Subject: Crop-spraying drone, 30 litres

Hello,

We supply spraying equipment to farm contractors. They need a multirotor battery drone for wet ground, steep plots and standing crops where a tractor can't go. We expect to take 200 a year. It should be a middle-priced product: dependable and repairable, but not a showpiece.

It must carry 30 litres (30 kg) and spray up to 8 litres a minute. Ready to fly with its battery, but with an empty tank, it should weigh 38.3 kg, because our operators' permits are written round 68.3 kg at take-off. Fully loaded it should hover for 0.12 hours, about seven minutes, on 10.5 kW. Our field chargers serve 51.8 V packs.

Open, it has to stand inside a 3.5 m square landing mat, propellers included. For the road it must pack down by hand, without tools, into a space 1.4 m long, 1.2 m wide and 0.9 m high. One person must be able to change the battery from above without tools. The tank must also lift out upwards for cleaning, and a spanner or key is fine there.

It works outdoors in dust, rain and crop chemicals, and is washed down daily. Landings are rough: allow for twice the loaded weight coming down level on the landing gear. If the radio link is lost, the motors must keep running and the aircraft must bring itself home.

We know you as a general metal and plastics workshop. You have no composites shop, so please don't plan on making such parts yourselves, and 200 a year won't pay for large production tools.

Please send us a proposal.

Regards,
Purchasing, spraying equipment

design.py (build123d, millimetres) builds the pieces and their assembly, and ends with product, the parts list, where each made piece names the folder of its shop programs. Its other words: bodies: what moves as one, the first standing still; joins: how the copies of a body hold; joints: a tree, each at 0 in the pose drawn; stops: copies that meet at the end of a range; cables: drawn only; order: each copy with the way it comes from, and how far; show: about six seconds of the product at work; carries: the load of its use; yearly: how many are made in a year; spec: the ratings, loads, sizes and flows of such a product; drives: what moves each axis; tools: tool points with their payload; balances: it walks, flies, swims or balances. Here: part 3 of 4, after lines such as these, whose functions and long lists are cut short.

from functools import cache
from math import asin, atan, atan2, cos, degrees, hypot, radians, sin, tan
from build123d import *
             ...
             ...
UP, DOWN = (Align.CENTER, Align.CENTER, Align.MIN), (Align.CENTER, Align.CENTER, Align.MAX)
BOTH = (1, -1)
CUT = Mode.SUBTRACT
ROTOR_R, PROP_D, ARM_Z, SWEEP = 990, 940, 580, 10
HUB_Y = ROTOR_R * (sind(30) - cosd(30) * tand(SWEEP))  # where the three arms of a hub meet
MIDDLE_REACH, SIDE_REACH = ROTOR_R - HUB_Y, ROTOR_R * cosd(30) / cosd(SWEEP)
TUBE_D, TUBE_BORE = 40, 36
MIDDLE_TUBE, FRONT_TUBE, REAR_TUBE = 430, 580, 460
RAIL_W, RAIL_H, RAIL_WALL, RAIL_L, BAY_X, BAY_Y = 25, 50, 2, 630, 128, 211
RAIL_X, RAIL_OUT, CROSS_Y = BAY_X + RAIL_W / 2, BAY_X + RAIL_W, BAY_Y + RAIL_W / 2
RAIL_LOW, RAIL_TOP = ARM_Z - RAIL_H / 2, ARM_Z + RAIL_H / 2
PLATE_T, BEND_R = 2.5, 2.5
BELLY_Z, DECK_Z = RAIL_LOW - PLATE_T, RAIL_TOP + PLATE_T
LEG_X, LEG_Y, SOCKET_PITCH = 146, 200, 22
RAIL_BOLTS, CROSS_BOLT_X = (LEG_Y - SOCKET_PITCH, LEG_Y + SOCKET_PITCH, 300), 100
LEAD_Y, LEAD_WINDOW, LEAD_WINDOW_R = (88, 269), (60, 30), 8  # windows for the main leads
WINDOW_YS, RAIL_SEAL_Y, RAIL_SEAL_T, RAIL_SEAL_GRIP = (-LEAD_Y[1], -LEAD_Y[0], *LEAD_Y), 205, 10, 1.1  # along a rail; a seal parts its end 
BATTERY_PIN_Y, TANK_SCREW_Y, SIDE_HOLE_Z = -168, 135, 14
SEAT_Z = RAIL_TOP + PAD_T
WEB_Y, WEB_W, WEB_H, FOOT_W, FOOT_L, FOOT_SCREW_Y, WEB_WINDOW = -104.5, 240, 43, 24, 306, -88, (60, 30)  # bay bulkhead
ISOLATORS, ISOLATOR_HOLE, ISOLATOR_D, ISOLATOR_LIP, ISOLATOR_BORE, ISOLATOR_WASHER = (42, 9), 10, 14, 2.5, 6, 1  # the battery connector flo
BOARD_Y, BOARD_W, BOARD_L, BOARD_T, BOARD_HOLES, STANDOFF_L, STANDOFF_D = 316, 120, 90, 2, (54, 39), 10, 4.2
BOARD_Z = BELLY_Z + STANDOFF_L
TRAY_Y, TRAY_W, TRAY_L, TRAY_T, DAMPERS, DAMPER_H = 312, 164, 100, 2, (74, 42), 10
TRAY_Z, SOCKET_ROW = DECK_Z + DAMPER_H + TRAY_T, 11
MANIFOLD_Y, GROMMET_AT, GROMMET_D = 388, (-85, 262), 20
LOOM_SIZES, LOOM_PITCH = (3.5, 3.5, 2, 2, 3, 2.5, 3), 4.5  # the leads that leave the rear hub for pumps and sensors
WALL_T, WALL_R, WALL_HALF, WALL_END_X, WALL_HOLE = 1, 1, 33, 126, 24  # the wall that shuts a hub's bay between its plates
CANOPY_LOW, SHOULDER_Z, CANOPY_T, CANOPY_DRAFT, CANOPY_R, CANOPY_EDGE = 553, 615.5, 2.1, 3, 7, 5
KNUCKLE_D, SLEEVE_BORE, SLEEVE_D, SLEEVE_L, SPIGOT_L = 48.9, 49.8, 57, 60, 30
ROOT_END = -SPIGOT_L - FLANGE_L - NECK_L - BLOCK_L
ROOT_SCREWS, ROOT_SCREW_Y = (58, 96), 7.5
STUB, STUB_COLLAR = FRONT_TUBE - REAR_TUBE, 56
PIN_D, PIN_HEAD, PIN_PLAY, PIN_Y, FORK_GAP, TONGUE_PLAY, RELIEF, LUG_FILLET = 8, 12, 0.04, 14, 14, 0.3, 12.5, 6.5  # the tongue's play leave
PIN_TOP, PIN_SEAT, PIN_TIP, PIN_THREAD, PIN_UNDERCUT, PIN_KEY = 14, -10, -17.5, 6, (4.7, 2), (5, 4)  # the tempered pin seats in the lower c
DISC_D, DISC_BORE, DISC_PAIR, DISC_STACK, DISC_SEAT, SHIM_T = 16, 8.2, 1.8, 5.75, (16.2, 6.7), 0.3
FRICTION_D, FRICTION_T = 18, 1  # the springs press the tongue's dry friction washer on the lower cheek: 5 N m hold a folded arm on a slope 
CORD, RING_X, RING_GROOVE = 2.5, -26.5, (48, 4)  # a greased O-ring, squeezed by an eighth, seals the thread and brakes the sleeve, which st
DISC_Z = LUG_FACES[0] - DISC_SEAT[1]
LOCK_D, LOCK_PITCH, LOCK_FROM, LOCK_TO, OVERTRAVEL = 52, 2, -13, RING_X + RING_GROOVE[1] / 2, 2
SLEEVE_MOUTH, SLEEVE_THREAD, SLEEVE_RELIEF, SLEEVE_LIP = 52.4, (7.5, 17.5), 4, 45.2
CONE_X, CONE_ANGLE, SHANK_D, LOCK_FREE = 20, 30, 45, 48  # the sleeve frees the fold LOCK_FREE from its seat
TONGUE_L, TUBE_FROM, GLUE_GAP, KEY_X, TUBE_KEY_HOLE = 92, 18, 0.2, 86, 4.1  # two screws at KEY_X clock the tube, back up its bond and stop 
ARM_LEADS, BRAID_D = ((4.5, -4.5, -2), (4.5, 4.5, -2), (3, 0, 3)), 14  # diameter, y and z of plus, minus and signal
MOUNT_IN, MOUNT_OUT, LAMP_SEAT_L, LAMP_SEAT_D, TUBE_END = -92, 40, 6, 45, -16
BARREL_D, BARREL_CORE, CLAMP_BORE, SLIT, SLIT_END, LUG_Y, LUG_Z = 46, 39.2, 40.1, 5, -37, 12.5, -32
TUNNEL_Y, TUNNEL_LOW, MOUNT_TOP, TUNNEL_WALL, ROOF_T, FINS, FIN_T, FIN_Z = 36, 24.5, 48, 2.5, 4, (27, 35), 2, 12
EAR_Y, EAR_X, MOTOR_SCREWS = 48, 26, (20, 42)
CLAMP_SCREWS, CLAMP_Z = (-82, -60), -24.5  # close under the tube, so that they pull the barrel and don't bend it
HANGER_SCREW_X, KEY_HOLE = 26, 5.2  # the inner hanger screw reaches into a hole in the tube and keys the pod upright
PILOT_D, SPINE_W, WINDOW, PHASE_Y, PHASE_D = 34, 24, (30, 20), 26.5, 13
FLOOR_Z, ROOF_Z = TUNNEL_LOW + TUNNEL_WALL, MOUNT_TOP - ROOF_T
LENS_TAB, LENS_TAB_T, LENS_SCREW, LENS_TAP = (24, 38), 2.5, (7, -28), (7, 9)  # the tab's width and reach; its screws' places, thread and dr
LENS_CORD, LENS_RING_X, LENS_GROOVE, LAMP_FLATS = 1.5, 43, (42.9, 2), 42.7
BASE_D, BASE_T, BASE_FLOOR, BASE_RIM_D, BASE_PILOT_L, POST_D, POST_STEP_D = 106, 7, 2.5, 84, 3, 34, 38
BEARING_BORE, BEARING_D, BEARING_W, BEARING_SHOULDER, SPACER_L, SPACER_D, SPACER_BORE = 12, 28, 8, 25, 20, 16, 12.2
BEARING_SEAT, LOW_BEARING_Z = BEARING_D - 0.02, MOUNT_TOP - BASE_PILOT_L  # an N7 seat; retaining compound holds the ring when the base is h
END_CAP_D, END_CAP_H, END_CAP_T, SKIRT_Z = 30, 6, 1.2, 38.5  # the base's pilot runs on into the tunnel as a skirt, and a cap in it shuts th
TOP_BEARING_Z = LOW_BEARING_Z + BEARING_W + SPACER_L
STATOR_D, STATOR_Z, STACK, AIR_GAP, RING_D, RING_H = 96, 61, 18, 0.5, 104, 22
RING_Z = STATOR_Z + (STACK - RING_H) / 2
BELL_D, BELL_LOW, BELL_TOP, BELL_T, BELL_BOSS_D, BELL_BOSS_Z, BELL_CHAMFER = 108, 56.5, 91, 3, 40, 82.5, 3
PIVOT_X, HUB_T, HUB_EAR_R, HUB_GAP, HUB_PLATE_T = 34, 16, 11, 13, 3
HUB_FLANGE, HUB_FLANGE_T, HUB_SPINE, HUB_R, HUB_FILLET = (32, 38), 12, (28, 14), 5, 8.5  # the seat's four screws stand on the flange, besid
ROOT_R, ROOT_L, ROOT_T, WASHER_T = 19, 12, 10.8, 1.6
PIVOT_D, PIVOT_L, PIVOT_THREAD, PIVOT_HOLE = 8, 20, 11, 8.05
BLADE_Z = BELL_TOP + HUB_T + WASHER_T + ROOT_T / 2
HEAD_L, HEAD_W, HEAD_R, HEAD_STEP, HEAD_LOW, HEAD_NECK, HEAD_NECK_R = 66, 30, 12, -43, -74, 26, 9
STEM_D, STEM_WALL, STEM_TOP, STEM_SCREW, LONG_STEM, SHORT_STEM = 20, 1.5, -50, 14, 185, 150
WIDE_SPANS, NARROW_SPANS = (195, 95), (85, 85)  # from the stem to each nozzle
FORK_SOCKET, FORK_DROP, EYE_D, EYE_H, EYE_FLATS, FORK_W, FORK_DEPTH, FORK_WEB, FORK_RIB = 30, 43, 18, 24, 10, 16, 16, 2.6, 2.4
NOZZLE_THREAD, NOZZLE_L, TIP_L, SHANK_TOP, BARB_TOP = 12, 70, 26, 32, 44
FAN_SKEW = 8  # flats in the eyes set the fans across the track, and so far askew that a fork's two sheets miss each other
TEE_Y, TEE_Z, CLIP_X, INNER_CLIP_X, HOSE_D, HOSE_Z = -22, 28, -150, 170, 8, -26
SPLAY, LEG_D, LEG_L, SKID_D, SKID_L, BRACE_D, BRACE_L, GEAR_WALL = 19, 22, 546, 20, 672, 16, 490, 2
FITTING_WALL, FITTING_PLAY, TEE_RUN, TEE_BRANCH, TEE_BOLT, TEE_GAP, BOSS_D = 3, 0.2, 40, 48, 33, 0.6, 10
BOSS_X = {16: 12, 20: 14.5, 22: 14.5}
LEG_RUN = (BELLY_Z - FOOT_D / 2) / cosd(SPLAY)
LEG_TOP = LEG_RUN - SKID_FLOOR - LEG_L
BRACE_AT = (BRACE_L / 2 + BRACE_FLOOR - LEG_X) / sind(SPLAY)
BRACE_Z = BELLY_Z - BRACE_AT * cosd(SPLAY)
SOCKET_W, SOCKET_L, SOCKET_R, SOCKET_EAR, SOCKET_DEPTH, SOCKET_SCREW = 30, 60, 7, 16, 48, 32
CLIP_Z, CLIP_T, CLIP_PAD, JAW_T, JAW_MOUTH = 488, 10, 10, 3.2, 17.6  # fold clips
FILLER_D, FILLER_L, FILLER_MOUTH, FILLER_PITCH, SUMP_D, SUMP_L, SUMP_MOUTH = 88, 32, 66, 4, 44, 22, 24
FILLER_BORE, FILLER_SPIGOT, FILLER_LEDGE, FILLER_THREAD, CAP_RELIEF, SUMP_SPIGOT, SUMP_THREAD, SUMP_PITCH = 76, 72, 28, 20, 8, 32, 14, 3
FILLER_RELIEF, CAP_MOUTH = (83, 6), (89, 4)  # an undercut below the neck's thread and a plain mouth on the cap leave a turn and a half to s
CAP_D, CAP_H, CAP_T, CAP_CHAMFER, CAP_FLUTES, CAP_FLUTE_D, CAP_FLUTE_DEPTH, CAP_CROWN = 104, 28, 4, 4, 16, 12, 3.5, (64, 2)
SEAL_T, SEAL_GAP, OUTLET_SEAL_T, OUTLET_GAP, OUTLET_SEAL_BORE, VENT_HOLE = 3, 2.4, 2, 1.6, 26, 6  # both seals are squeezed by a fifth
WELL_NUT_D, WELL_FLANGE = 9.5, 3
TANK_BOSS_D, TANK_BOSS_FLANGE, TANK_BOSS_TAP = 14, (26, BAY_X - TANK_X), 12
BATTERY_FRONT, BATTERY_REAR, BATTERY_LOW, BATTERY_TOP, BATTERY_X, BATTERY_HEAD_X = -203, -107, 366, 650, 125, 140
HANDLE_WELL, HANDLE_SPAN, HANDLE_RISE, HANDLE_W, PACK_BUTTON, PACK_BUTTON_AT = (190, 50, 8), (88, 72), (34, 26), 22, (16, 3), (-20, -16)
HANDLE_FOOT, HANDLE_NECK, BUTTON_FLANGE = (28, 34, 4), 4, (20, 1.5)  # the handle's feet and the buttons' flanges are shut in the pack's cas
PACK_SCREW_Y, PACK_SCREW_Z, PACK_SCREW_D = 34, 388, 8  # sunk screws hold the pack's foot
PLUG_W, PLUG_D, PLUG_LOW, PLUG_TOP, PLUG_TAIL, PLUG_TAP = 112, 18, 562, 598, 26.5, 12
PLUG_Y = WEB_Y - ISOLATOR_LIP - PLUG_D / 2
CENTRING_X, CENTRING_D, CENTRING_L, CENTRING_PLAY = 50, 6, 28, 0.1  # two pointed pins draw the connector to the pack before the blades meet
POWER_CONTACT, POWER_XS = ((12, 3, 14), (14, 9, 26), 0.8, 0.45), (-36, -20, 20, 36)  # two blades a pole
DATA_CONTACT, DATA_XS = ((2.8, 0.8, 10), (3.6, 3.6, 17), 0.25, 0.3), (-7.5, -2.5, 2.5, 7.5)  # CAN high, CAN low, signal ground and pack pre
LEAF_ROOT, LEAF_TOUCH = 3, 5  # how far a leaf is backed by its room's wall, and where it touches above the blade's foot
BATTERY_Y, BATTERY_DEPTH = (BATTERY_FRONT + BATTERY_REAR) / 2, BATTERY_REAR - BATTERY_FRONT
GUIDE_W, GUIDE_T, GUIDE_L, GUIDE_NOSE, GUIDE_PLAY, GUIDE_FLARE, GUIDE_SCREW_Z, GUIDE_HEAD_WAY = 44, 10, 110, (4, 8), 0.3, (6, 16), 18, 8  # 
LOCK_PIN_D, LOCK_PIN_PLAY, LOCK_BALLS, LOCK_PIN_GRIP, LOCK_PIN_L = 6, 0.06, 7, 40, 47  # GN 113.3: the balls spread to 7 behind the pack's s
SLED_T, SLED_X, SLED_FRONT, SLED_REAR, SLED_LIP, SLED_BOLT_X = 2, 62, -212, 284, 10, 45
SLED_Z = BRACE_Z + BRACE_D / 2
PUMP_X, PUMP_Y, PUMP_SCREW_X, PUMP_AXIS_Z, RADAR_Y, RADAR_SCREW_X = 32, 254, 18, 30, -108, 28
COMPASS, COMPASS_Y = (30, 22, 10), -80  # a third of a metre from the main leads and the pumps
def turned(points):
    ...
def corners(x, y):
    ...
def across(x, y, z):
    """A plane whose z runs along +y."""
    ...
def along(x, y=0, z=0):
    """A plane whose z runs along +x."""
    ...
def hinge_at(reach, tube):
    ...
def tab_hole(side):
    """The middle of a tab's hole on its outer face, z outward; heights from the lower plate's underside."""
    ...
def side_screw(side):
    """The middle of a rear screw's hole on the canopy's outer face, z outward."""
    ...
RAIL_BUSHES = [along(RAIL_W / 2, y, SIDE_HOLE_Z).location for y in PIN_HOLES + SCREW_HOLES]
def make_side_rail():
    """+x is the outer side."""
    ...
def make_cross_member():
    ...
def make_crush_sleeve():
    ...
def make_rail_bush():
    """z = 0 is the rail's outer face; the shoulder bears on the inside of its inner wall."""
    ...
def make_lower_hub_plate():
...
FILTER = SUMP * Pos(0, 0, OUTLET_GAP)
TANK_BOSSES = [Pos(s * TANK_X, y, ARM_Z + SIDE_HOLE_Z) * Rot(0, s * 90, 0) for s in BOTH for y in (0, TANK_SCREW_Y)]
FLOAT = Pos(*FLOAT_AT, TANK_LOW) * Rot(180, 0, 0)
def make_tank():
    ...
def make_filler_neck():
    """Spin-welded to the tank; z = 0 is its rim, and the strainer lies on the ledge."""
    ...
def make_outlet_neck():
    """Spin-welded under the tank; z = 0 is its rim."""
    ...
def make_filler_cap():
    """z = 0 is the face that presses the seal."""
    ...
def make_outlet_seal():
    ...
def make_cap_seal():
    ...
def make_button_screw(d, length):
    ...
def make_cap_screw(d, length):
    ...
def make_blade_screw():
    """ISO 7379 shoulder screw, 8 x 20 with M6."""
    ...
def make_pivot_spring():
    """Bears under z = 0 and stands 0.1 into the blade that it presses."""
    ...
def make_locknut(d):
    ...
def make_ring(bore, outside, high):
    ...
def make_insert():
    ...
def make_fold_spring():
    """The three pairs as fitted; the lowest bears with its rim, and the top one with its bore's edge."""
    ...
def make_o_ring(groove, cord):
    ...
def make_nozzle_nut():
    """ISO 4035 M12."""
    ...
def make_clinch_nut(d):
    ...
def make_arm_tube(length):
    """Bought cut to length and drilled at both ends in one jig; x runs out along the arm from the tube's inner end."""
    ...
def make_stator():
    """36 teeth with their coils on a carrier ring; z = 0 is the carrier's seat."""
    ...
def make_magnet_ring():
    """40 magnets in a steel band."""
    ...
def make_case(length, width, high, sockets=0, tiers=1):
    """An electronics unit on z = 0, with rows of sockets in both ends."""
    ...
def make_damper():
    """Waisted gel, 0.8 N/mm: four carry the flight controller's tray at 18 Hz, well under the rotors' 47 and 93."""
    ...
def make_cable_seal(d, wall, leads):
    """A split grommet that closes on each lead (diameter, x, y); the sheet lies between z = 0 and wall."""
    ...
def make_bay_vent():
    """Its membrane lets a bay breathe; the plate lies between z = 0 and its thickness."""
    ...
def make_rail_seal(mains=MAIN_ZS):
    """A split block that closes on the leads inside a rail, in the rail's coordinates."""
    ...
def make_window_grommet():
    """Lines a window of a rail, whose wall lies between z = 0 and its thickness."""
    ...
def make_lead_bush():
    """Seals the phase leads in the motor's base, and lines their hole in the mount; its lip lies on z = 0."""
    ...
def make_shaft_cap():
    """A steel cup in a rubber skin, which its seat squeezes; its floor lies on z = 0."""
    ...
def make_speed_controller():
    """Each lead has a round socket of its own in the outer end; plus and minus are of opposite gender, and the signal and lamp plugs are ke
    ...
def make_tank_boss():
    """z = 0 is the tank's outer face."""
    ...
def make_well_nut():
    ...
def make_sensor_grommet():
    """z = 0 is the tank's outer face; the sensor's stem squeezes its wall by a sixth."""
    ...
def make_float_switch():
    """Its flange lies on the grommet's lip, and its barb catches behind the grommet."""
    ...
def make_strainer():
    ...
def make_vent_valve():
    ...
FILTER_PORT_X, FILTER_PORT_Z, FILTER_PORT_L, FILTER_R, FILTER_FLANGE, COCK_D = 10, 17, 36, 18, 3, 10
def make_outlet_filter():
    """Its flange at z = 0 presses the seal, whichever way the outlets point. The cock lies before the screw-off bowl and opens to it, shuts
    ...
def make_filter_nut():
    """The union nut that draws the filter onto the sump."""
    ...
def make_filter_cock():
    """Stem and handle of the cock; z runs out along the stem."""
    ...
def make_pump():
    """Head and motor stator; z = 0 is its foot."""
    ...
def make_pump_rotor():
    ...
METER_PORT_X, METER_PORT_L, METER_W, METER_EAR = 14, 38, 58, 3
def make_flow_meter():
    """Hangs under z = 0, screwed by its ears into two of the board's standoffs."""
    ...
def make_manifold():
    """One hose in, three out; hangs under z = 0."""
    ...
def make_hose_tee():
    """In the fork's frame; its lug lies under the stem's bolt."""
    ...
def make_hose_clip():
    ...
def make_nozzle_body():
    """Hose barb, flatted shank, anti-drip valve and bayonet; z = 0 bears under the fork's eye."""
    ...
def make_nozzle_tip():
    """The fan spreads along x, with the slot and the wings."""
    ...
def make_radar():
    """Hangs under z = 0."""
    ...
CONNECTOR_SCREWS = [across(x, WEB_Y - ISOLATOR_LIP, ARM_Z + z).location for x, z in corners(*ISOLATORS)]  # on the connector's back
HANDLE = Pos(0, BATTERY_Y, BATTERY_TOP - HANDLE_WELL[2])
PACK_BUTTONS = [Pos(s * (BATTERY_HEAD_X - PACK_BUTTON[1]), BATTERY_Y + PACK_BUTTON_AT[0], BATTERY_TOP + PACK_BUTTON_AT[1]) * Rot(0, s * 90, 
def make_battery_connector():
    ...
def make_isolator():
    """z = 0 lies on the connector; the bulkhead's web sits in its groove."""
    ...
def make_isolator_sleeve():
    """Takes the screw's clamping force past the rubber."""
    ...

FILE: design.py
def make_battery():
    with BuildPart() as battery:
        for half, low, top in ((BATTERY_X, BATTERY_LOW, SEAT_Z), (BATTERY_HEAD_X, SEAT_Z, BATTERY_TOP)):
            with BuildSketch(Plane((0, BATTERY_Y, low))):
                RectangleRounded(2 * half, BATTERY_DEPTH, 8)
            extrude(amount=top - low)
        chamfer(battery.edges().group_by(Axis.Z)[-1] + battery.edges().group_by(Axis.Z)[0], 4)
        with BuildSketch(Plane((0, BATTERY_Y, BATTERY_TOP))):
            RectangleRounded(*HANDLE_WELL[:2], 12)
        extrude(amount=-HANDLE_WELL[2], mode=CUT)
        with Locations((0, PLUG_Y, PLUG_TOP + 0.5)):
            Box(PLUG_W + 3, PLUG_D + 3, 300, align=DOWN, mode=CUT)
        for (_, room, *_), xs in ((POWER_CONTACT, POWER_XS), (DATA_CONTACT, DATA_XS)):
            with Locations(*[(x, PLUG_Y, PLUG_TOP) for x in xs]):
                Box(*room, align=UP, mode=CUT)
        with Locations(*[(s * CENTRING_X, PLUG_Y, PLUG_TOP) for s in BOTH]):
            Cylinder(CENTRING_D / 2 + CENTRING_PLAY, CENTRING_L + 2, align=UP, mode=CUT)
        half, (flare, mouth), floor = GUIDE_W / 2 + GUIDE_PLAY, GUIDE_FLARE, BAY_X - GUIDE_T - GUIDE_PLAY
        groove = [(half + flare, BATTERY_LOW), (half, BATTERY_LOW + mouth), (half, SEAT_Z)]
        eye, balls, behind = LOCK_PIN_D / 2, LOCK_BALLS / 2 + 1, RAIL_OUT - LOCK_PIN_GRIP - floor
        lock = turned([(0, 0), (eye + 1, 0), (eye, -1), (eye, behind), (balls, behind), (balls, behind - 10), (0, behind - 10)])  # lead-in, eye, and room for the pin's balls
        for s in BOTH:
            with BuildSketch(along(s * floor, BATTERY_Y)):
                Polygon(*groove, *[(-y, z) for y, z in groove[::-1]], align=None)
            extrude(amount=s * GUIDE_T, mode=CUT)
            with Locations(Pos(s * floor, BATTERY_PIN_Y, ARM_Z + SIDE_HOLE_Z) * Rot(0, s * 90, 0)):
                add(lock, mode=CUT)
            with Locations(*[along(s * BATTERY_X, BATTERY_Y + t * PACK_SCREW_Y, PACK_SCREW_Z) for t in BOTH]):
                Cylinder(PACK_SCREW_D / 2, PACK_SCREW_D, mode=CUT)
        with Locations(*PACK_BUTTONS):
            Cylinder(PACK_BUTTON[0] / 2, PACK_BUTTON[1], align=UP, mode=CUT)
            Cylinder(BUTTON_FLANGE[0] / 2, BUTTON_FLANGE[1], align=DOWN, mode=CUT)
        add(HANDLE * make_battery_handle(), mode=CUT)
    return battery.part


def make_battery_handle():
    """z = 0 is the floor of its well."""
    with BuildPart() as handle:
        with BuildSketch(Plane.XZ):
            with BuildLine():
                for half, rise in zip(HANDLE_SPAN, HANDLE_RISE):
                    ThreePointArc((-half, 0), (0, rise), (half, 0))
                for s in BOTH:
                    Line(*[(s * half, 0) for half in HANDLE_SPAN])
            make_face()
        extrude(amount=HANDLE_W / 2, both=True)
        with Locations(*[(s * sum(HANDLE_SPAN) / 2, 0) for s in BOTH]):
            Box(HANDLE_SPAN[0] - HANDLE_SPAN[1], HANDLE_W, HANDLE_NECK, align=DOWN)
            with Locations((0, 0, -HANDLE_NECK)):
                Box(*HANDLE_FOOT, align=DOWN)
    return handle.part


def make_battery_button():
    r, high, flange, low = PACK_BUTTON[0] / 2 - 0.5, PACK_BUTTON[1], BUTTON_FLANGE[0] / 2, -BUTTON_FLANGE[1]
    return turned([(0, low), (flange, low), (flange, 0), (r, 0), (r, high - 1), (r - 1, high), (0, high)])


def make_battery_socket(blade, room, t, press):
    """Two leaves that press on a blade; z = 0 is the blade's foot."""
    wall, top, pinch = room[1] / 2, room[2], blade[1] / 2 - press
    mouth = pinch + 2 * t
    leaf = [(wall, top), (wall, top - LEAF_ROOT), (pinch + t, LEAF_TOUCH), (mouth + t, 1), (mouth, 1), (pinch, LEAF_TOUCH), (wall - t, top - LEAF_ROOT), (wall - t, top - t)]
    with BuildPart() as socket:
        with BuildSketch(along(0)):
            Polygon(*leaf[::-1], *[(-y, z) for y, z in leaf], align=None)
        extrude(amount=blade[0] / 2, both=True)
    return socket.part


def make_battery_pin():
    r = (LOCK_PIN_D - LOCK_PIN_PLAY) / 2
    return turned([(0, -LOCK_PIN_L), (r - 0.6, -LOCK_PIN_L), (r, 1.5 - LOCK_PIN_L), (r, 0), (5, 0), (4, 5), (7, 8), (7, 11), (2.5, 11), (2.5, 14), (0, 14)])


# ======== Places
def at(point, way=(0, 0, 1)):
    """A place whose z points along way."""
    return Plane(point, z_dir=way).location


def flip(side):
    return Rot(0 if side > 0 else 180, 0, 0)


X_, Y_, Z_ = Vector(1, 0, 0), Vector(0, 1, 0), Vector(0, 0, 1)
HUBS = [Rot(0, 0, 180), Location()]  # front, rear
# name, hub, heading, reach, tube, the way it folds, hand of its propeller, where the propeller stands
ARM_TABLE = [("front", 0, -90, MIDDLE_REACH, MIDDLE_TUBE, 1, -1, 109), ("front right", 0, -SWEEP, SIDE_REACH, FRONT_TUBE, 1, 1, 1),
             ("rear right", 1, SWEEP, SIDE_REACH, REAR_TUBE, -1, -1, 20), ("rear", 1, 90, MIDDLE_REACH, MIDDLE_TUBE, -1, 1, 164),
             ("rear left", 1, 180 - SWEEP, SIDE_REACH, REAR_TUBE, 1, -1, 103), ("front left", 0, 180 + SWEEP, SIDE_REACH, FRONT_TUBE, -1, 1, 114)]


class Arm:
    def __init__(self, index, name, hub, heading, reach, tube, side, hand, stands):
        self.index, self.name, self.hub, self.tube, self.side, self.hand = index, name, hub, tube, side, hand
        self.middle, self.stub = tube == MIDDLE_TUBE, STUB * (tube == REAR_TUBE)
        self.way = Vector(cosd(heading), sind(heading))
        axis = Pos(0, HUB_Y if hub else -HUB_Y, ARM_Z) * Rot(0, 0, heading)
        self.hinge, self.pod = axis * Pos(hinge_at(reach, tube), 0), axis * Pos(reach, 0)
        self.knuckle = self.hinge * flip(side)
        self.rotor = self.pod * Rot(0, 0, stands - heading)
        self.pivots = [self.rotor * Rot(0, 0, a) * Pos(PIVOT_X, 0) for a in (0, 180)]
        self.parked = (heading + 90 - stands) % 360  # the hub then stands across the arm
        self.stem = self.pod * Pos(0, 0, STEM_TOP - (SHORT_STEM if self.middle else LONG_STEM))
        self.fork = self.stem * Rot(0, 0, -90 if self.middle else 0 if self.stub else 180)  # a wide fork reaches inward in front, outward at the rear
        self.spans = NARROW_SPANS if self.middle else WIDE_SPANS
        self.nozzles = [self.fork * Rot(0, 0, a) * Pos(span, 0, -FORK_DROP) * Rot(0, 0, FAN_SKEW) for a, span in zip((0, 180), self.spans)]


ARMS = [Arm(k, *row) for k, row in enumerate(ARM_TABLE)]
MIDDLE_ARMS, SIDE_ARMS = [a for a in ARMS if a.middle], [a for a in ARMS if not a.middle]
FRONT_ARMS, REAR_ARMS = [a for a in SIDE_ARMS if not a.stub], [a for a in ARMS if a.stub]
SIDES = [Location(), Rot(0, 0, 180)]  # right, left
LEGS = [side * Pos(LEG_X, s * LEG_Y, BELLY_Z) * Rot(0, -SPLAY, 0) for side, signs in zip(SIDES, ((-1, 1), (1, -1))) for s in signs]  # right front, right rear, left front, left rear

SKIDS = [side * Pos(LEG_X, 0, BELLY_Z) * Rot(0, -SPLAY, 0) * Pos(0, 0, -LEG_RUN) for side in SIDES]
SKID_TEES = [leg * Pos(0, 0, -LEG_RUN) for leg in LEGS]
BRACE_TEES = [leg * Plane((0, 0, -BRACE_AT), x_dir=(0, -1, 0), z_dir=(-1, 0, 0)).location for leg in LEGS]
BRACE_ENDS = [place * Rot(-SPLAY, 0, 0) * Pos(0, 0, TEE_BOLT) for place in BRACE_TEES]
LEG_BOLTS = [place * Pos(0, 0, z) for place in SKID_TEES for z in (0, TEE_BOLT)] + BRACE_TEES
RAIL_POINTS = [(s * LEG_X, t * y) for s in BOTH for t in BOTH for y in RAIL_BOLTS]
CROSS_POINTS = [(s * CROSS_BOLT_X, t * CROSS_Y) for t in (-1, 1) for s in BOTH]
FOOT_POINTS = [(s * LEG_X, FOOT_SCREW_Y) for s in BOTH]
NUT_POINTS = [p for p in RAIL_POINTS if abs(p[1]) == RAIL_BOLTS[2]] + CROSS_POINTS + FOOT_POINTS
BOLT_POINTS = RAIL_POINTS + CROSS_POINTS + FOOT_POINTS
GUIDES = [Pos(0, BATTERY_Y, ARM_Z) * side * Pos(BAY_X, 0) for side in SIDES]
GUIDE_SCREWS = [guide * along(0, 0, s * GUIDE_SCREW_Z).location for guide in GUIDES for s in BOTH]
LOOM_SPOTS = [(0, 0)] + [(LOOM_PITCH * cosd(turn), LOOM_PITCH * sind(turn)) for turn in range(-180, 180, 60)]
BOARD_POSTS = [hub * Pos(x, BOARD_Y + y) for hub in HUBS for x, y in corners(*BOARD_HOLES)]
TRAY_POSTS = [hub * Pos(x, TRAY_Y + y) for hub in HUBS for x, y in corners(*DAMPERS)]
TABS = [hub * Pos(0, 0, BELLY_Z) * tab_hole(s) for hub in HUBS for s in BOTH]
SIDE_SCREWS = [hub * side_screw(s) for hub in HUBS for s in BOTH]
WINDOWS = [hub * along(BAY_X, y, ARM_Z).location for hub, s in zip(HUBS, BOTH) for y in (s * LEAD_Y[0], LEAD_Y[1])] + [side * along(BAY_X, -LEAD_Y[1], ARM_Z).location for side in SIDES]  # those that the main leads pass, then those for a bus alone
PUMPS = [Pos(s * PUMP_X, PUMP_Y, SLED_Z + SLED_T) for s in BOTH]
METER = Pos(0, BOARD_Y - BOARD_HOLES[1], BELLY_Z)
COCK = FILTER * across(0, OUTLET_SEAL_BORE / 2 + 2, FILTER_PORT_Z).location
BATTERY_PINS = [at((s * RAIL_OUT, BATTERY_PIN_Y, ARM_Z + SIDE_HOLE_Z), s * X_) for s in BOTH]
CONTROLLER, POWER_MODULE, RECEIVER, BUS_HUB, ESC = (72, 46, 18), (44, 30, 14), (44, 30, 12), (64, 36, 21), (64, 62, 15)  # cases
# y, z and diameter of the controller's sockets and their plugs, which pass one after the other: 5.5 mm bullets and the signal plug through the knuckle's 20, 4 mm bullets through the mount's 13
ARM_SOCKETS, PHASE_SOCKETS, LAMP_SOCKET = ((-9, 34, 8), (9, 34, 8), (0, 34, 7)), ((-22, 39.5, 6), (-25.5, 33.5, 6), (-18.5, 33.5, 6)), (17.5, 32.5, 5)
ESC_SOCKET_L, ESC_Z = 8, ROOF_Z - ESC[2]
CONTROLLER_AT, POWER_AT, RECEIVER_AT, ANTENNA_AT, BUS_HUB_AT, ESC_X = (0, 292), (27, 342), (-27, 342), (0, 294), (0, 343), -54
BLADE_TOP = BELL_TOP + HUB_T + HUB_GAP + HUB_PLATE_T


if __name__ == "__main__":
    side_rail, cross_member, crush_sleeve, rail_pad = make_side_rail(), make_cross_member(), make_crush_sleeve(), make_rail_pad()
    lower_plate, upper_plate, avionics_tray, distribution_board = make_lower_hub_plate(), make_upper_hub_plate(), make_avionics_tray(), make_distribution_board()
    canopy, canopy_gasket, filler_neck, filler_cap, cap_seal = make_canopy(), make_canopy_gasket(), make_filler_neck(), make_filler_cap(), make_cap_seal()
    arm_root, long_arm_root, tongue, lock_sleeve, fold_pin = make_arm_root(), make_long_arm_root(), make_arm_tongue(), make_lock_sleeve(), make_fold_pin()
    middle_tube, front_tube, rear_tube = make_arm_tube(MIDDLE_TUBE), make_arm_tube(FRONT_TUBE), make_arm_tube(REAR_TUBE)
    motor_mount, pod_cap, lamp_lens, lamp_board, speed_controller = make_motor_mount(), make_pod_cap(), make_lamp_lens(), make_lamp_board(), make_speed_controller()
    motor_base, stator, magnet_ring, bell, shaft, spacer = make_motor_base(), make_stator(), make_magnet_ring(), make_motor_bell(), make_motor_shaft(), make_bearing_spacer()
    outer_ring, inner_ring, shaft_washer = make_ring(17.2, BEARING_D, BEARING_W), make_ring(BEARING_BORE, 17.1, BEARING_W), make_ring(5.3, 15, 1.2)
    propeller_hub, propeller_plate, blade_cw, blade_ccw = make_propeller_hub(), make_propeller_plate(), make_blade_cw(), make_blade_ccw()
    blade_screw, blade_washer, pivot_spring = make_blade_screw(), make_ring(8.4, 16, WASHER_T), make_pivot_spring()
    hanger_head, long_stem, short_stem, wide_fork, narrow_fork = make_hanger_head(), make_long_stem(), make_short_stem(), make_wide_fork(), make_narrow_fork()
    nozzle_body, nozzle_tip, hose_tee, hose_clip, manifold = make_nozzle_body(), make_nozzle_tip(), make_hose_tee(), make_hose_clip(), make_manifold()
    leg_socket, leg, skid, brace, skid_foot = make_leg_socket(), make_leg(), make_skid(), make_brace(), make_skid_foot()
    skid_tee_half, right_tee_half, left_tee_half = make_skid_tee_half(), make_right_brace_tee_half(), make_left_brace_tee_half()
    pump, pump_rotor, well_nut, vent_valve, battery_pin, damper = make_pump(), make_pump_rotor(), make_well_nut(), make_vent_valve(), make_battery_pin(), make_damper()
    nut_4, nut_5, clinch_3, clinch_4, standoff = make_locknut(4), make_locknut(5), make_clinch_nut(3), make_clinch_nut(4), make_ring(3, STANDOFF_D, STANDOFF_L)
    canopy_washer, lead_bush, window_grommet, fold_spring, sleeve_ring = make_ring(4.3, 9, 0.5), make_lead_bush(), make_window_grommet(), make_fold_spring(), make_o_ring(RING_GROOVE[0], CORD)
    hub_wall, root_seal, rail_seal, bus_seal, battery_guide, guide_insert = make_hub_wall(), make_cable_seal(WALL_HOLE, WALL_T, ARM_LEADS), make_rail_seal(), make_rail_seal(()), make_battery_guide(), make_insert()
    blade_bush, lens_ring, nozzle_nut, tank_boss = make_blade_bush(), make_o_ring(LENS_GROOVE[0], LENS_CORD), make_nozzle_nut(), make_tank_boss()
    rail_bush, shaft_cap, fold_shim, friction_washer = make_rail_bush(), make_shaft_cap(), make_ring(10, DISC_D, SHIM_T), make_ring(DISC_BORE, FRICTION_D, FRICTION_T)
    isolator, isolator_sleeve, battery_button = make_isolator(), make_isolator_sleeve(), make_battery_button()
    power_socket, data_socket = make_battery_socket(*POWER_CONTACT), make_battery_socket(*DATA_CONTACT)
    button, cap_screw = make_button_screw, make_cap_screw
    assembly = Compound(children=[
        *[side * Pos(RAIL_X, 0, ARM_Z) * side_rail for side in SIDES],  # Side rail
        *[hub * Pos(0, CROSS_Y, ARM_Z) * Rot(0, 0, 90) * cross_member for hub in HUBS],  # Cross member
        *[Pos(x, y, RAIL_LOW) * crush_sleeve for x, y in BOLT_POINTS],  # Crush sleeve
        *[side * Pos(RAIL_X, 0, ARM_Z) * place * rail_bush for side in SIDES for place in RAIL_BUSHES],  # Rail bush
        *[hub * Pos(0, 0, BELLY_Z) * lower_plate for hub in HUBS],  # Lower hub plate
        *[hub * Pos(0, 0, RAIL_TOP) * upper_plate for hub in HUBS],  # Upper hub plate
        *[Pos(x, y, DECK_Z if abs(y) > BAY_Y else RAIL_TOP) * cap_screw(5, 65) for x, y in BOLT_POINTS],  # Frame bolt
        *[at((x, y, BELLY_Z), -Z_) * nut_5 for x, y in NUT_POINTS],  # Frame nut
        *[side * Pos(RAIL_X, 0, RAIL_TOP) * rail_pad for side in SIDES],  # Rail pad
        *[place * window_grommet for place in WINDOWS],  # Window grommet
        *[hub * Pos(RAIL_X, RAIL_SEAL_Y, ARM_Z) * rail_seal for hub in HUBS],  # Rail seal
        *[side * Pos(RAIL_X, -RAIL_SEAL_Y, ARM_Z) * bus_seal for side in SIDES],  # Bus seal
        *[hub * Pos(0, 0, RAIL_LOW) * hub_wall for hub in HUBS],  # Hub wall
        *[a.hinge * along(ROOT_END - a.stub - WALL_T).location * root_seal for a in ARMS],  # Root seal
        *[place * battery_guide for place in GUIDES],  # Battery guide
        *[place * guide_insert for place in GUIDE_SCREWS],  # Guide insert
        *[place * Pos(0, 0, RAIL_WALL) * button(4, 8) for place in GUIDE_SCREWS],  # Guide screw
        Pos(0, 0, BELLY_Z) * make_bay_bulkhead(),  # Bay bulkhead-1
        Location() * make_battery_connector(),  # Battery connector-1
        *[place * isolator for place in CONNECTOR_SCREWS],  # Connector grommet
        *[place * isolator_sleeve for place in CONNECTOR_SCREWS],  # Grommet sleeve
        *[place * Pos(0, 0, 2 * ISOLATOR_LIP + PLATE_T + ISOLATOR_WASHER) * button(4, 16) for place in CONNECTOR_SCREWS],  # Connector screw
        *[post * Pos(0, 0, BELLY_Z) * standoff for post in BOARD_POSTS],  # Board standoff
        *[hub * Pos(0, BOARD_Y, BOARD_Z) * distribution_board for hub in HUBS],  # Distribution board
        *[post * Pos(0, 0, BOARD_Z + BOARD_T) * button(3, 6) for post in BOARD_POSTS],  # Board screw
        Pos(*GROMMET_AT, BELLY_Z) * make_cable_seal(GROMMET_D, PLATE_T, [(size, *place) for size, place in zip(LOOM_SIZES, LOOM_SPOTS)]),  # Grommet-1
        HUBS[0] * Pos(*GROMMET_AT, BELLY_Z) * make_bay_vent(),  # Bay vent-1
        *[hub * Pos(0, MANIFOLD_Y, BELLY_Z) * manifold for hub in HUBS],  # Hose manifold
        *[hub * Pos(0, MANIFOLD_Y, RAIL_LOW) * button(4, 12) for hub in HUBS],  # Manifold screw
        *[post * at((0, 0, RAIL_TOP), -Z_) * clinch_3 for post in TRAY_POSTS],  # Damper nut
        *[post * Pos(0, 0, DECK_Z) * damper for post in TRAY_POSTS],  # Damper
        *[hub * Pos(0, TRAY_Y, TRAY_Z - TRAY_T) * avionics_tray for hub in HUBS],  # Avionics tray
        *[post * Pos(0, 0, TRAY_Z) * button(3, 6) for post in TRAY_POSTS],  # Tray screw
        HUBS[0] * Pos(*CONTROLLER_AT, TRAY_Z) * make_case(*CONTROLLER, 4, 2),  # Flight controller-1
        HUBS[0] * Pos(*POWER_AT, TRAY_Z) * make_case(*POWER_MODULE, 2),  # Power module-1
        HUBS[0] * Pos(*RECEIVER_AT, TRAY_Z) * make_case(*RECEIVER, 2),  # Radio receiver-1
        Pos(*ANTENNA_AT, TRAY_Z) * turned([(0, 0), (27, 0), (27, 10), (21, 16), (0, 17)]),  # Satellite antenna-1
        Pos(*BUS_HUB_AT, TRAY_Z) * make_case(*BUS_HUB, 3, 2),  # Bus hub-1
        *[tab * Pos(0, 0, -PLATE_T) * flip(-1) * clinch_4 for tab in TABS],  # Canopy nut
        *[hub * Pos(0, 0, DECK_Z) * canopy_gasket for hub in HUBS],  # Canopy gasket
        *[hub * canopy for hub in HUBS],  # Canopy
        *[tab * Pos(0, 0, CANOPY_T) * canopy_washer for tab in TABS],  # Canopy washer
        *[tab * Pos(0, 0, CANOPY_T + 0.5) * button(4, 10) for tab in TABS],  # Canopy screw
        *[place * Pos(0, 0, -CANOPY_T - WELL_FLANGE) * well_nut for place in SIDE_SCREWS],  # Rail well nut
        *[place * button(5, 16) for place in SIDE_SCREWS],  # Canopy side screw
        *[a.knuckle * arm_root for a in ARMS if not a.stub],  # Arm root
        *[a.knuckle * long_arm_root for a in REAR_ARMS],  # Long arm root
        *[a.hinge * flip(up) * Pos(-x - a.stub, s * ROOT_SCREW_Y, DECK_Z - ARM_Z) * button(5, 10) for up in BOTH for a in ARMS for x in ROOT_SCREWS for s in BOTH],  # Root screw, thread lock
        *[a.knuckle * Pos(0, PIN_Y) * fold_pin for a in ARMS],  # Fold pin
        *[a.knuckle * tongue for a in ARMS],  # Arm tongue
        *[a.knuckle * Pos(0, PIN_Y, -FORK_GAP / 2) * friction_washer for a in ARMS],  # Friction washer
        *[a.knuckle * Pos(0, PIN_Y, DISC_Z) * fold_shim for a in ARMS],  # Fold shim
        *[a.knuckle * Pos(0, PIN_Y, DISC_Z + SHIM_T) * fold_spring for a in ARMS],  # Fold spring
        *[a.hinge * along(RING_X).location * sleeve_ring for a in ARMS],  # Sleeve O-ring
        *[a.hinge * along(-SPIGOT_L).location * lock_sleeve for a in ARMS],  # Lock sleeve
        *[a.hinge * Pos(TUBE_FROM, 0) * middle_tube for a in MIDDLE_ARMS],  # Middle arm tube
        *[a.hinge * Pos(TUBE_FROM, 0) * front_tube for a in FRONT_ARMS],  # Front arm tube
        *[a.hinge * Pos(TUBE_FROM, 0) * rear_tube for a in REAR_ARMS],  # Rear arm tube
        *[a.hinge * at((KEY_X, s * SHANK_D / 2, 0), s * Y_) * button(4, 5) for a in ARMS for s in BOTH],  # Tube screw
        *[place * hose_clip for a in ARMS for place in (a.hinge * Pos(INNER_CLIP_X, 0), a.pod * Pos(CLIP_X, 0))],  # Hose clip
        *[a.pod * motor_mount for a in ARMS],  # Motor mount
        *[a.pod * at((x, -LUG_Y, CLAMP_Z), -Y_) * cap_screw(5, 25) for a in ARMS for x in CLAMP_SCREWS],  # Clamp screw
        *[a.pod * Pos(ESC_X, 0, ESC_Z) * speed_controller for a in ARMS],  # Speed controller
        *[a.pod * Pos(x, y, MOUNT_TOP) * button(3, 8) for a in ARMS for x, y in ESC_SCREWS],  # Controller screw
        *[a.pod * Rot(0, 0, turn) * along(x, 0, (FLOOR_Z + ROOF_Z) / 2).location * pod_cap for a in ARMS for turn, x in ((0, MOUNT_OUT), (180, -MOUNT_IN))],  # Pod cap
        *[a.pod * along(MOUNT_OUT + LAMP_SEAT_L).location * lamp_board for a in ARMS],  # Lamp board
        *[a.pod * along(LENS_RING_X).location * lens_ring for a in ARMS],  # Lens O-ring
        *[a.pod * along(MOUNT_OUT).location * lamp_lens for a in ARMS],  # Lamp lens
        *[a.pod * along(MOUNT_OUT + LENS_TAB_T, y, z).location * button(3, 8) for a in ARMS for y, z in LENS_SCREWS],  # Lens screw
        *[a.pod * motor_base for a in ARMS],  # Motor base
        *[a.pod * at((x, y, ROOF_Z), -Z_) * cap_screw(4, 10) for a in ARMS for x, y in corners(*MOTOR_SCREWS)],  # Motor screw, thread lock
        *[a.pod * Pos(0, PHASE_Y, MOUNT_TOP + BASE_FLOOR) * lead_bush for a in ARMS],  # Lead grommet
        *[a.pod * Pos(0, 0, STATOR_Z) * stator for a in ARMS],  # Motor stator
        *[a.pod * Pos(0, 0, z) * outer_ring for a in ARMS for z in (LOW_BEARING_Z, TOP_BEARING_Z)],  # Bearing outer ring
        *[a.rotor * Pos(0, 0, z) * inner_ring for a in ARMS for z in (LOW_BEARING_Z, TOP_BEARING_Z)],  # Bearing inner ring
        *[a.rotor * Pos(0, 0, LOW_BEARING_Z + BEARING_W) * spacer for a in ARMS],  # Bearing spacer
        *[a.rotor * Pos(0, 0, RING_Z) * magnet_ring for a in ARMS],  # Motor rotor
        *[a.rotor * bell for a in ARMS],  # Motor bell
        *[a.rotor * shaft for a in ARMS],  # Motor shaft
        *[a.rotor * at((0, 0, LOW_BEARING_Z), -Z_) * shaft_washer for a in ARMS],  # Shaft washer
        *[a.rotor * at((0, 0, LOW_BEARING_Z - 1.2), -Z_) * button(5, 10) for a in ARMS],  # Shaft screw, thread lock
        *[a.pod * Pos(0, 0, SKIRT_Z) * shaft_cap for a in ARMS],  # Shaft cap
        *[a.rotor * Pos(0, 0, BELL_TOP) * propeller_hub for a in ARMS],  # Propeller hub
        *[a.rotor * Pos(0, 0, BLADE_TOP - HUB_PLATE_T) * propeller_plate for a in ARMS],  # Propeller plate
        *[a.rotor * Pos(x, y, BLADE_TOP) * button(4, 10) for a in ARMS for x, y in PLATE_SCREWS],  # Plate screw, thread lock
        *[a.rotor * Pos(x, y, BELL_TOP + HUB_FLANGE_T) * cap_screw(4, 20) for a in ARMS for x, y in SEAT_HOLES],  # Propeller screw, thread lock
        *[pivot * Pos(0, 0, BLADE_Z) * blade_cw for a in ARMS if a.hand < 0 for pivot in a.pivots],  # Propeller blade CW
        *[pivot * Pos(0, 0, BLADE_Z) * blade_ccw for a in ARMS if a.hand > 0 for pivot in a.pivots],  # Propeller blade CCW
        *[pivot * Pos(0, 0, BLADE_Z) * blade_bush for a in ARMS for pivot in a.pivots],  # Blade bush
        *[pivot * Pos(0, 0, BELL_TOP + HUB_T) * blade_washer for a in ARMS for pivot in a.pivots],  # Pivot washer
        *[pivot * Pos(0, 0, BLADE_TOP - HUB_PLATE_T) * pivot_spring for a in ARMS for pivot in a.pivots],  # Pivot spring
        *[pivot * Pos(0, 0, BLADE_TOP) * blade_screw for a in ARMS for pivot in a.pivots],  # Pivot screw
        *[a.pod * hanger_head for a in ARMS],  # Hanger head
        *[a.pod * at((s * HANGER_SCREW_X, 0, HEAD_STEP), -Z_) * cap_screw(5, 25) for a in ARMS for s in BOTH],  # Hanger screw
        *[a.pod * at((0, -HEAD_W / 2, STEM_TOP - STEM_SCREW), -Y_) * button(4, 30) for a in ARMS],  # Stem screw
        *[a.stem * long_stem for a in SIDE_ARMS],  # Long stem
        *[a.stem * short_stem for a in MIDDLE_ARMS],  # Short stem
        *[a.fork * wide_fork for a in SIDE_ARMS],  # Wide fork
        *[a.fork * narrow_fork for a in MIDDLE_ARMS],  # Narrow fork
        *[a.fork * hose_tee for a in ARMS],  # Hose tee
        *[a.fork * at((0, -BOSS_X[STEM_D] - 5, STEM_SCREW), -Y_) * button(4, 40) for a in ARMS],  # Fork bolt
        *[a.fork * at((0, BOSS_X[STEM_D], STEM_SCREW), Y_) * nut_4 for a in ARMS],  # Fork nut
        *[place * nozzle_body for a in ARMS for place in a.nozzles],  # Nozzle body
        *[place * Pos(0, 0, -NOZZLE_L) * nozzle_tip for a in ARMS for place in a.nozzles],  # Nozzle tip
        *[place * Pos(0, 0, EYE_H) * nozzle_nut for a in ARMS for place in a.nozzles],  # Nozzle nut
        *[place * leg_socket for place in LEGS],  # Leg socket
        *[place * Pos(0, 0, -LEG_TOP - LEG_L) * leg for place in LEGS],  # Leg
        *[place * at((SOCKET_W / 2, 0, -SOCKET_SCREW), X_) * button(4, 30) for place in LEGS[::2]],  # Socket screw
        *[place * at((SOCKET_W / 2 + CLIP_PAD, 0, -SOCKET_SCREW), X_) * button(4, 40) for place in LEGS[1::2]],  # Clip screw
        Pos(LEG_X, LEG_Y, BELLY_Z) * make_right_fold_clip(),  # Right fold clip-1
        Pos(-LEG_X, LEG_Y, BELLY_Z) * Rot(0, 0, 180) * make_left_fold_clip(),  # Left fold clip-1
        *[place * right_tee_half for place in BRACE_TEES],  # Right brace tee half
        *[place * Rot(0, 0, 180) * left_tee_half for place in BRACE_TEES],  # Left brace tee half
        *[Pos(-BRACE_L / 2, s * LEG_Y, BRACE_Z) * Rot(0, 90, 0) * brace for s in (-1, 1)],  # Brace
        *[place * Rot(0, 0, turn) * skid_tee_half for turn in (0, 180) for place in SKID_TEES],  # Skid tee half
        *[place * across(0, -SKID_L / 2, 0).location * skid for place in SKIDS],  # Skid
        *[place * at((0, s * SKID_L / 2, 0), s * Y_) * skid_foot for place in SKIDS for s in BOTH],  # Skid foot
        *[place * at((BOSS_X[LEG_D], 0, 0), X_) * button(4, 35) for place in LEG_BOLTS],  # Tee bolt
        *[place * at((BOSS_X[BRACE_D], 0, 0), X_) * button(4, 30) for place in BRACE_ENDS],  # Brace bolt
        *[place * at((-BOSS_X[d], 0, 0), -X_) * nut_4 for places, d in ((LEG_BOLTS, LEG_D), (BRACE_ENDS, BRACE_D)) for place in places],  # Tee nut
        Pos(0, 0, SLED_Z) * make_pump_tray(),  # Pump tray-1
        *[Pos(x, y, SLED_Z + SLED_T) * button(4, 25) for x, y in corners(SLED_BOLT_X, LEG_Y)],  # Pump tray bolt
        *[at((x, y, SLED_Z - BRACE_D), -Z_) * nut_4 for x, y in corners(SLED_BOLT_X, LEG_Y)],  # Pump tray nut
        *[place * pump for place in PUMPS],  # Pump
        *[place * across(0, 22, PUMP_AXIS_Z).location * pump_rotor for place in PUMPS],  # Pump rotor
        *[place * at((s * PUMP_SCREW_X, 0, -SLED_T), -Z_) * button(4, 10) for place in PUMPS for s in BOTH],  # Pump screw
        Pos(0, RADAR_Y, SLED_Z) * make_radar(),  # Terrain radar-1
        *[Pos(s * RADAR_SCREW_X, RADAR_Y, SLED_Z + SLED_T) * button(4, 10) for s in BOTH],  # Radar screw
        Pos(0, COMPASS_Y, SLED_Z + SLED_T) * make_case(*COMPASS),  # Compass-1
        Location() * make_tank(),  # Tank-1
        *[place * tank_boss for place in TANK_BOSSES],  # Tank boss
        *[place * Pos(0, 0, TANK_BOSS_FLANGE[1] + RAIL_W) * button(5, 35) for place in TANK_BOSSES],  # Tank screw
        METER * make_flow_meter(),  # Flow meter-1
        *[METER * at((s * BOARD_HOLES[0], 0, -METER_EAR), -Z_) * button(3, 8) for s in BOTH],  # Meter screw
        SUMP * make_outlet_neck(),  # Outlet neck-1
        FILTER * make_outlet_filter(),  # Outlet filter-1
        FILTER * make_filter_nut(),  # Filter nut-1
        COCK * make_filter_cock(),  # Filter cock-1
        FILTER * Pos(0, 0, -OUTLET_SEAL_T) * make_outlet_seal(),  # Outlet seal-1
        FLOAT * make_sensor_grommet(),  # Sensor grommet-1
        FLOAT * make_float_switch(),  # Level sensor-1
        *[rim * filler_neck for rim in FILLERS],  # Filler neck
        FILLERS[0] * Pos(0, 0, -FILLER_LEDGE) * make_strainer(),  # Strainer-1
        *[rim * Pos(0, 0, SEAL_GAP) * filler_cap for rim in FILLERS],  # Filler cap
        *[rim * Pos(0, 0, SEAL_GAP - SEAL_T) * cap_seal for rim in FILLERS],  # Cap seal
        *[rim * Pos(0, 0, SEAL_GAP) * vent_valve for rim in FILLERS],  # Vent valve
        Location() * make_battery(),  # Battery-1
        HANDLE * make_battery_handle(),  # Battery handle-1
        *[place * battery_button for place in PACK_BUTTONS],  # Battery button
        *[Pos(x, PLUG_Y, PLUG_TOP) * power_socket for x in POWER_XS],  # Socket contact
        *[Pos(x, PLUG_Y, PLUG_TOP) * data_socket for x in DATA_XS],  # Data contact
        *[place * battery_pin for place in BATTERY_PINS],  # Battery pin
    ])


# ======== The product
def made(name, material, finish, **more):
    return {name: {"folder": name.lower().replace(" ", "_"), "material": material, "finish": finish, **more}}


def bought(name, unit, finish=None, material=None, grams=None, **more):
    given = {"bought": unit, "finish": finish, "material": material, "grams": grams, **more}
    return {name: {key: value for key, value in given.items() if value is not None}}


def thread(male, d, pitch, start, end):
    return {"male": male, "d": d, "pitch": pitch, "from": list(start), "to": list(end)}


ALU, SHEET, NYLON, POLYESTER, BLACK, PLASTIC = "aluminium 6061-T6", "aluminium 5052-H32", "PA6-GF30", "PBT-GF30", "#1b1b1d anodised aluminium", "black plastic"
MOTOR, PUMP = "frameless brushless outrunner motor 9618, 100 rpm/V, 51.8 V, 2.4 kW, sensorless", "brushless motor with diaphragm pump head and driver, 51.8 V 60 W, 4 L/min at 3 bar"
OUTLET = "suction filter with M44 x 3 union nut, shut-off and drain cock, screw-off bowl and two 12 mm outlets"
NOZZLE, BATTERY = "spray nozzle with anti-drip valve and 110-02 fan tip", "hard-cased lithium battery pack 14S 51.8 V 28 Ah with protection board, thermistor and CAN data port"
PIECES = [
    made("Side rail", ALU, BLACK), made("Cross member", ALU, BLACK), made("Crush sleeve", ALU, "aluminium"), made("Rail bush", ALU, BLACK), made("Lower hub plate", SHEET, BLACK), made("Upper hub plate", SHEET, BLACK),

    made("Rail pad", "rubber EPDM", "black rubber"), made("Bay bulkhead", SHEET, BLACK), made("Avionics tray", SHEET, BLACK), made("Distribution board", "FR4", "green"),
    made("Hub wall", SHEET, BLACK), made("Battery guide", "PA12", PLASTIC), made("Canopy", "ASA", "#e2e4e6 plastic"), made("Canopy gasket", "foam", "black foam"),
    *[made(name, ALU, BLACK, threads=[thread(True, LOCK_D, LOCK_PITCH, (LOCK_FROM, 0, 0), (LOCK_TO, 0, 0))]) for name in ("Arm root", "Long arm root")],
    made("Arm tongue", ALU, BLACK), made("Fold pin", "stainless steel 420", "stainless steel", threads=[thread(True, PIN_THREAD, 1, (0, 0, PIN_TIP), (0, 0, PIN_SEAT - PIN_UNDERCUT[1]))]),
    made("Lock sleeve", ALU, BLACK, threads=[thread(False, LOCK_D, LOCK_PITCH, (0, 0, SLEEVE_THREAD[0]), (0, 0, SLEEVE_THREAD[1]))]),
    made("Motor mount", "aluminium 6063-T6", BLACK), made("Pod cap", "rubber EPDM", "black rubber"), made("Lamp lens", "PC", "clear"), made("Lamp board", "FR4", "white"),
    made("Motor base", ALU, BLACK), made("Motor bell", ALU, BLACK), made("Motor shaft", "stainless steel 303", "stainless steel"), made("Bearing spacer", ALU, "aluminium"),
    made("Propeller hub", ALU, BLACK), made("Propeller plate", ALU, BLACK), made("Propeller blade CW", POLYESTER, "#75787c plastic"), made("Propeller blade CCW", POLYESTER, "#75787c plastic"),
    made("Blade bush", "phosphor bronze", "bronze"), made("Hanger head", ALU, BLACK), made("Long stem", ALU, BLACK), made("Short stem", ALU, BLACK), made("Wide fork", NYLON, PLASTIC), made("Narrow fork", NYLON, PLASTIC),
    made("Leg socket", ALU, BLACK), made("Leg", ALU, BLACK), made("Brace", ALU, BLACK), made("Skid", ALU, BLACK),
    made("Right brace tee half", NYLON, PLASTIC), made("Left brace tee half", NYLON, PLASTIC), made("Skid tee half", NYLON, PLASTIC),
    made("Skid foot", "rubber EPDM", "black rubber"), made("Right fold clip", "PA12", PLASTIC), made("Left fold clip", "PA12", PLASTIC), made("Pump tray", SHEET, BLACK),
    made("Tank", "HDPE", "#d4d6d8 plastic"), made("Outlet neck", "HDPE", "#d4d6d8 plastic", threads=[thread(True, SUMP_D, SUMP_PITCH, (0, 0, 0), (0, 0, -SUMP_THREAD))]),
    made("Filler neck", "HDPE", "#d4d6d8 plastic", threads=[thread(True, FILLER_D, FILLER_PITCH, (0, 0, 0), (0, 0, -FILLER_THREAD))]),
    made("Filler cap", "PP", PLASTIC, threads=[thread(False, FILLER_D, FILLER_PITCH, (0, 0, -CAP_RELIEF), (0, 0, CAP_T - CAP_H + CAP_MOUTH[1]))]), made("Cap seal", "rubber EPDM", "black rubber"),
    made("Outlet seal", "rubber EPDM", "black rubber"),
    *[bought(f"{name} arm tube", f"carbon fibre tube {TUBE_D} x {TUBE_BORE} x {length}, cut and drilled", "#1b1b1d plastic", "carbon fibre", round(0.37 * length)) for name, length in (("Middle", MIDDLE_TUBE), ("Front", FRONT_TUBE), ("Rear", REAR_TUBE))],
    bought("Motor stator", MOTOR, "copper", "steel", 480), bought("Motor rotor", MOTOR, "steel", "steel", 170),
    bought("Bearing outer ring", "BEARING 6001"), bought("Bearing inner ring", "BEARING 6001"),  # with two rubber seals
    bought("Speed controller", "potted brushless speed controller 14S, 80 A lasting, 150 A peak, with bullet sockets and converter 51.8 V to 5 V for the lamp", PLASTIC, "aluminium", 110,
           threads=[thread(False, 3, 0.5, (x - ESC_X, y, ESC[2]), (x - ESC_X, y, ESC[2] - 5)) for x, y in ESC_SCREWS]),
    bought("Battery", BATTERY, "#9da1a6 plastic", "PC", 9950), bought("Battery handle", BATTERY, PLASTIC, "PA6", 48), bought("Battery button", BATTERY, PLASTIC, "PC", 1),
    bought("Socket contact", "sprung socket contact for a 12 x 3 blade, hardened beryllium copper, silver plated", "silver", "beryllium copper", flexible=True),
    bought("Data contact", "sprung socket contact for a 2.8 x 0.8 tab, hardened beryllium copper, gold plated", "gold", "beryllium copper", flexible=True),
    bought("Battery connector", "blade connector 400 A lasting, 600 A peak, anti-spark, with four data contacts and two centring pins", PLASTIC, "PBT", 200,
           threads=[thread(False, 4, 0.7, place.position, (place * Pos(0, 0, -PLUG_TAP)).position) for place in CONNECTOR_SCREWS]),
    bought("Connector grommet", "anti-vibration grommet 10 x 6 for 2.5 mm sheet, 40 Shore A", "black rubber", "rubber EPDM", 1), bought("Grommet sleeve", "flanged spacer sleeve 6 x 7.5 for M4", "stainless steel", "stainless steel", 2),
    bought("Battery pin", f"ball lock pin {LOCK_PIN_D} x {LOCK_PIN_GRIP}, balls spread to {LOCK_BALLS}", "stainless steel", "stainless steel", 18),
    bought("Flight controller", "flight controller with inertial unit, barometer, return-home fail-safe and rotor-loss landing, 5 V 4 W", "#2a2c30 paint", "aluminium", 90),
    bought("Power module", "power module, converter 51.8 V to 5 V, 25 W", "#2a2c30 paint", "aluminium", 40), bought("Radio receiver", "radio receiver 2.4 GHz, 5 V 1 W", PLASTIC, "ABS", 20),
    bought("Satellite antenna", "satellite receiver, 5 V 1 W", PLASTIC, "ABS", 45), bought("Compass", "potted CAN compass, 5 V 0.2 W, IP67", PLASTIC, "PC", 15), bought("Bus hub", "CAN hub with motor and pump signal outputs, 5 V 2 W", PLASTIC, "ABS", 40),
    bought("Terrain radar", "terrain radar 24 GHz, 5 V 2 W, IP67", PLASTIC, "PC", 90, threads=[thread(False, 4, 0.7, (s * RADAR_SCREW_X, 0, 0), (s * RADAR_SCREW_X, 0, -10)) for s in BOTH]),
    bought("Pump", PUMP, PLASTIC, "PP", 320, threads=[thread(False, 4, 0.7, (s * PUMP_SCREW_X, 0, 0), (s * PUMP_SCREW_X, 0, 10)) for s in BOTH]), bought("Pump rotor", PUMP, "black paint", "steel", 70),
    bought("Flow meter", "twin flow meter 0.5 to 6 L/min, 5 V", PLASTIC, "acetal", 110), bought("Level sensor", "push-in float switch 16 mm", "white plastic", "PP", 15),
    bought("Outlet filter", OUTLET, PLASTIC, "PP", 60), bought("Filter cock", OUTLET, PLASTIC, "PP", 5),
    bought("Filter nut", OUTLET, PLASTIC, "PP", 12, threads=[thread(False, SUMP_D, SUMP_PITCH, (0, 0, -OUTLET_SEAL_T), (0, 0, -SUMP_THREAD))]),
    bought("Strainer", "filler strainer basket 66 x 80", "white plastic", "PP", 18), bought("Vent valve", "push-in umbrella vent valve 6 mm", "black rubber", "rubber EPDM", 1),
    bought("Rail well nut", "closed-end well nut M5", "black rubber", "rubber EPDM", 3, threads=[thread(False, 5, 0.8, (0, 0, WELL_FLANGE), (0, 0, -15))]),
    bought("Tank boss", "spin-weld tank boss with blind brass insert M5", "#d4d6d8 plastic", "HDPE", 6, threads=[thread(False, 5, 0.8, (0, 0, TANK_BOSS_FLANGE[1]), (0, 0, TANK_BOSS_FLANGE[1] - TANK_BOSS_TAP))]),
    bought("Hose manifold", "push-in cross 8 mm", PLASTIC, "acetal", 18, threads=[thread(False, 4, 0.7, (0, 0, 0), (0, 0, -11))]),
    bought("Hose tee", "push-in tee 8 mm with lug", PLASTIC, "acetal", 9), bought("Hose clip", "hose clip for 40 mm tube and 8 mm hose", PLASTIC, "PA6", 3),
    bought("Nozzle body", NOZZLE, PLASTIC, "acetal", 32, threads=[thread(True, NOZZLE_THREAD, 1.75, (0, 0, 0), (0, 0, SHANK_TOP))]), bought("Nozzle tip", NOZZLE, "#dca93c plastic", "acetal", 8),
    bought("Damper", "silicone gel damper 10 x 10, 0.8 N/mm, M3 male and female", "black rubber", "silicone", 2, threads=[thread(True, 3, 0.5, (0, 0, 0), (0, 0, -6)), thread(False, 3, 0.5, (0, 0, DAMPER_H), (0, 0, DAMPER_H - 4.5))]),
    bought("Grommet", "split sealing grommet 20 mm for seven leads", "black rubber", "rubber EPDM", 3), bought("Lead grommet", "split sealing grommet 13 mm for three 4.5 mm leads", "black rubber", "rubber EPDM", 0.5),
    bought("Root seal", "split sealing grommet 24 mm for three leads", "black rubber", "rubber EPDM", 3), bought("Rail seal", "split cable seal for a 46 x 21 duct, three leads", "black rubber", "rubber EPDM", 9),
    bought("Bus seal", "split cable seal for a 46 x 21 duct, one lead", "black rubber", "rubber EPDM", 10),
    bought("Bay vent", "push-in membrane vent 20 mm, IP67", "black rubber", "TPE", 2),
    bought("Window grommet", "rubber edge grommet for a 60 x 30 window in 2 mm sheet", "black rubber", "rubber EPDM", 2), bought("Sensor grommet", "top-hat tank grommet 19 x 16", "black rubber", "rubber EPDM", 1),
    bought("Sleeve O-ring", f"ORING 47x{CORD}", "black rubber", "rubber NBR"), bought("Lens O-ring", f"ORING 42x{LENS_CORD}", "black rubber", "rubber NBR"),
    bought("Fold spring", "six disc springs DIN 2093 A 16 x 8.2 x 0.9 in three nested pairs, 6.45 mm free, 1800 N when 5.75 mm high", "stainless steel", "stainless spring steel 301"),
    bought("Fold shim", "shim ring DIN 988 10 x 16, 0.3 mm or as chosen", "stainless steel", "stainless spring steel 301"),
    bought("Friction washer", "friction washer 8.2 x 18 x 1, ground to within 0.05", "#5a3a22 plastic", "phenolic laminate", 0.3),
    bought("Shaft cap", f"sealing end cap {END_CAP_D} x {END_CAP_H}, NBR on steel", "black rubber", "rubber NBR", 5), bought("Guide insert", "INSERT M4x6", "brass"),
    bought("Pivot screw", f"shoulder screw ISO 7379 {PIVOT_D} x {PIVOT_L}, M6 with nylon patch", "stainless steel", "stainless steel", 15, threads=[thread(True, 6, 1, (0, 0, -PIVOT_L), (0, 0, -PIVOT_L - PIVOT_THREAD))]),
    bought("Shaft washer", "large washer DIN 9021 M5", "stainless steel", "stainless steel", 1.5), bought("Pivot washer", "NYLON M8"),
    bought("Pivot spring", "wave spring washer 8.4 x 14 x 0.2, 1 mm free, 40 N at 0.6 mm", "stainless steel", "stainless spring steel 301", flexible=True),
    # Every screw in tapped metal goes in with medium thread lock, but not at a lens, a canopy or a plastic case, which it would crack: there it has a nylon patch and is only snugged
    # The folds' pins and springs, the sleeves' threads and cones and all O-rings are greased, the lenses' with silicone grease
    *[bought(name, unit, "stainless steel", "stainless steel") for unit, names in {
        "ISO7380 M3x6": ["Board screw", "Tray screw"], "ISO7380 M3x8": ["Controller screw", "Lens screw", "Meter screw"], "ISO7380 M4x5": ["Tube screw"], "ISO7380 M4x8": ["Guide screw"],
        "ISO7380 M4x10": ["Radar screw", "Canopy screw", "Pump screw", "Plate screw, thread lock"], "ISO7380 M4x12": ["Manifold screw"], "ISO7380 M4x16": ["Connector screw"], "ISO7380 M4x25": ["Pump tray bolt"],
        "ISO7380 M4x30": ["Stem screw", "Socket screw", "Brace bolt"], "ISO7380 M4x35": ["Tee bolt"], "ISO7380 M4x40": ["Fork bolt", "Clip screw"],
        "ISO7380 M5x10": ["Root screw, thread lock", "Shaft screw, thread lock"], "ISO7380 M5x35": ["Tank screw"], "ISO7380 M5x16": ["Canopy side screw"],
        "ISO4762 M5x65": ["Frame bolt"], "ISO4762 M4x10": ["Motor screw, thread lock"], "ISO4762 M4x20": ["Propeller screw, thread lock"], "ISO4762 M5x25": ["Clamp screw", "Hanger screw"], "ISO10511 M4": ["Fork nut", "Tee nut", "Pump tray nut"], "ISO7040 M5": ["Frame nut"],
        "ISO4035 M12": ["Nozzle nut"], "CLINCH M3": ["Damper nut"], "CLINCH M4": ["Canopy nut"], "STANDOFF M3x10": ["Board standoff"], "DIN137 M4": ["Canopy washer"]}.items() for name in names]]


def copies(kind, count, group=0):
    """The names of the group-th set of count copies."""
    return [f"{kind}-{group * count + k + 1}" for k in range(count)]


def spot(place, point=(0, 0, 0)):
    return [round(v, 3) for v in (place * Pos(*point)).position]


def way_of(place, way):
    return [round(v, 6) for v in (place * Pos(*way)).position - place.position]


def put(names, way=None, travel=40):
    step = {"put": [names] if isinstance(names, str) else list(names)}
    return step if way is None else {**step, "from": [round(v, 6) for v in way], "travel": travel}
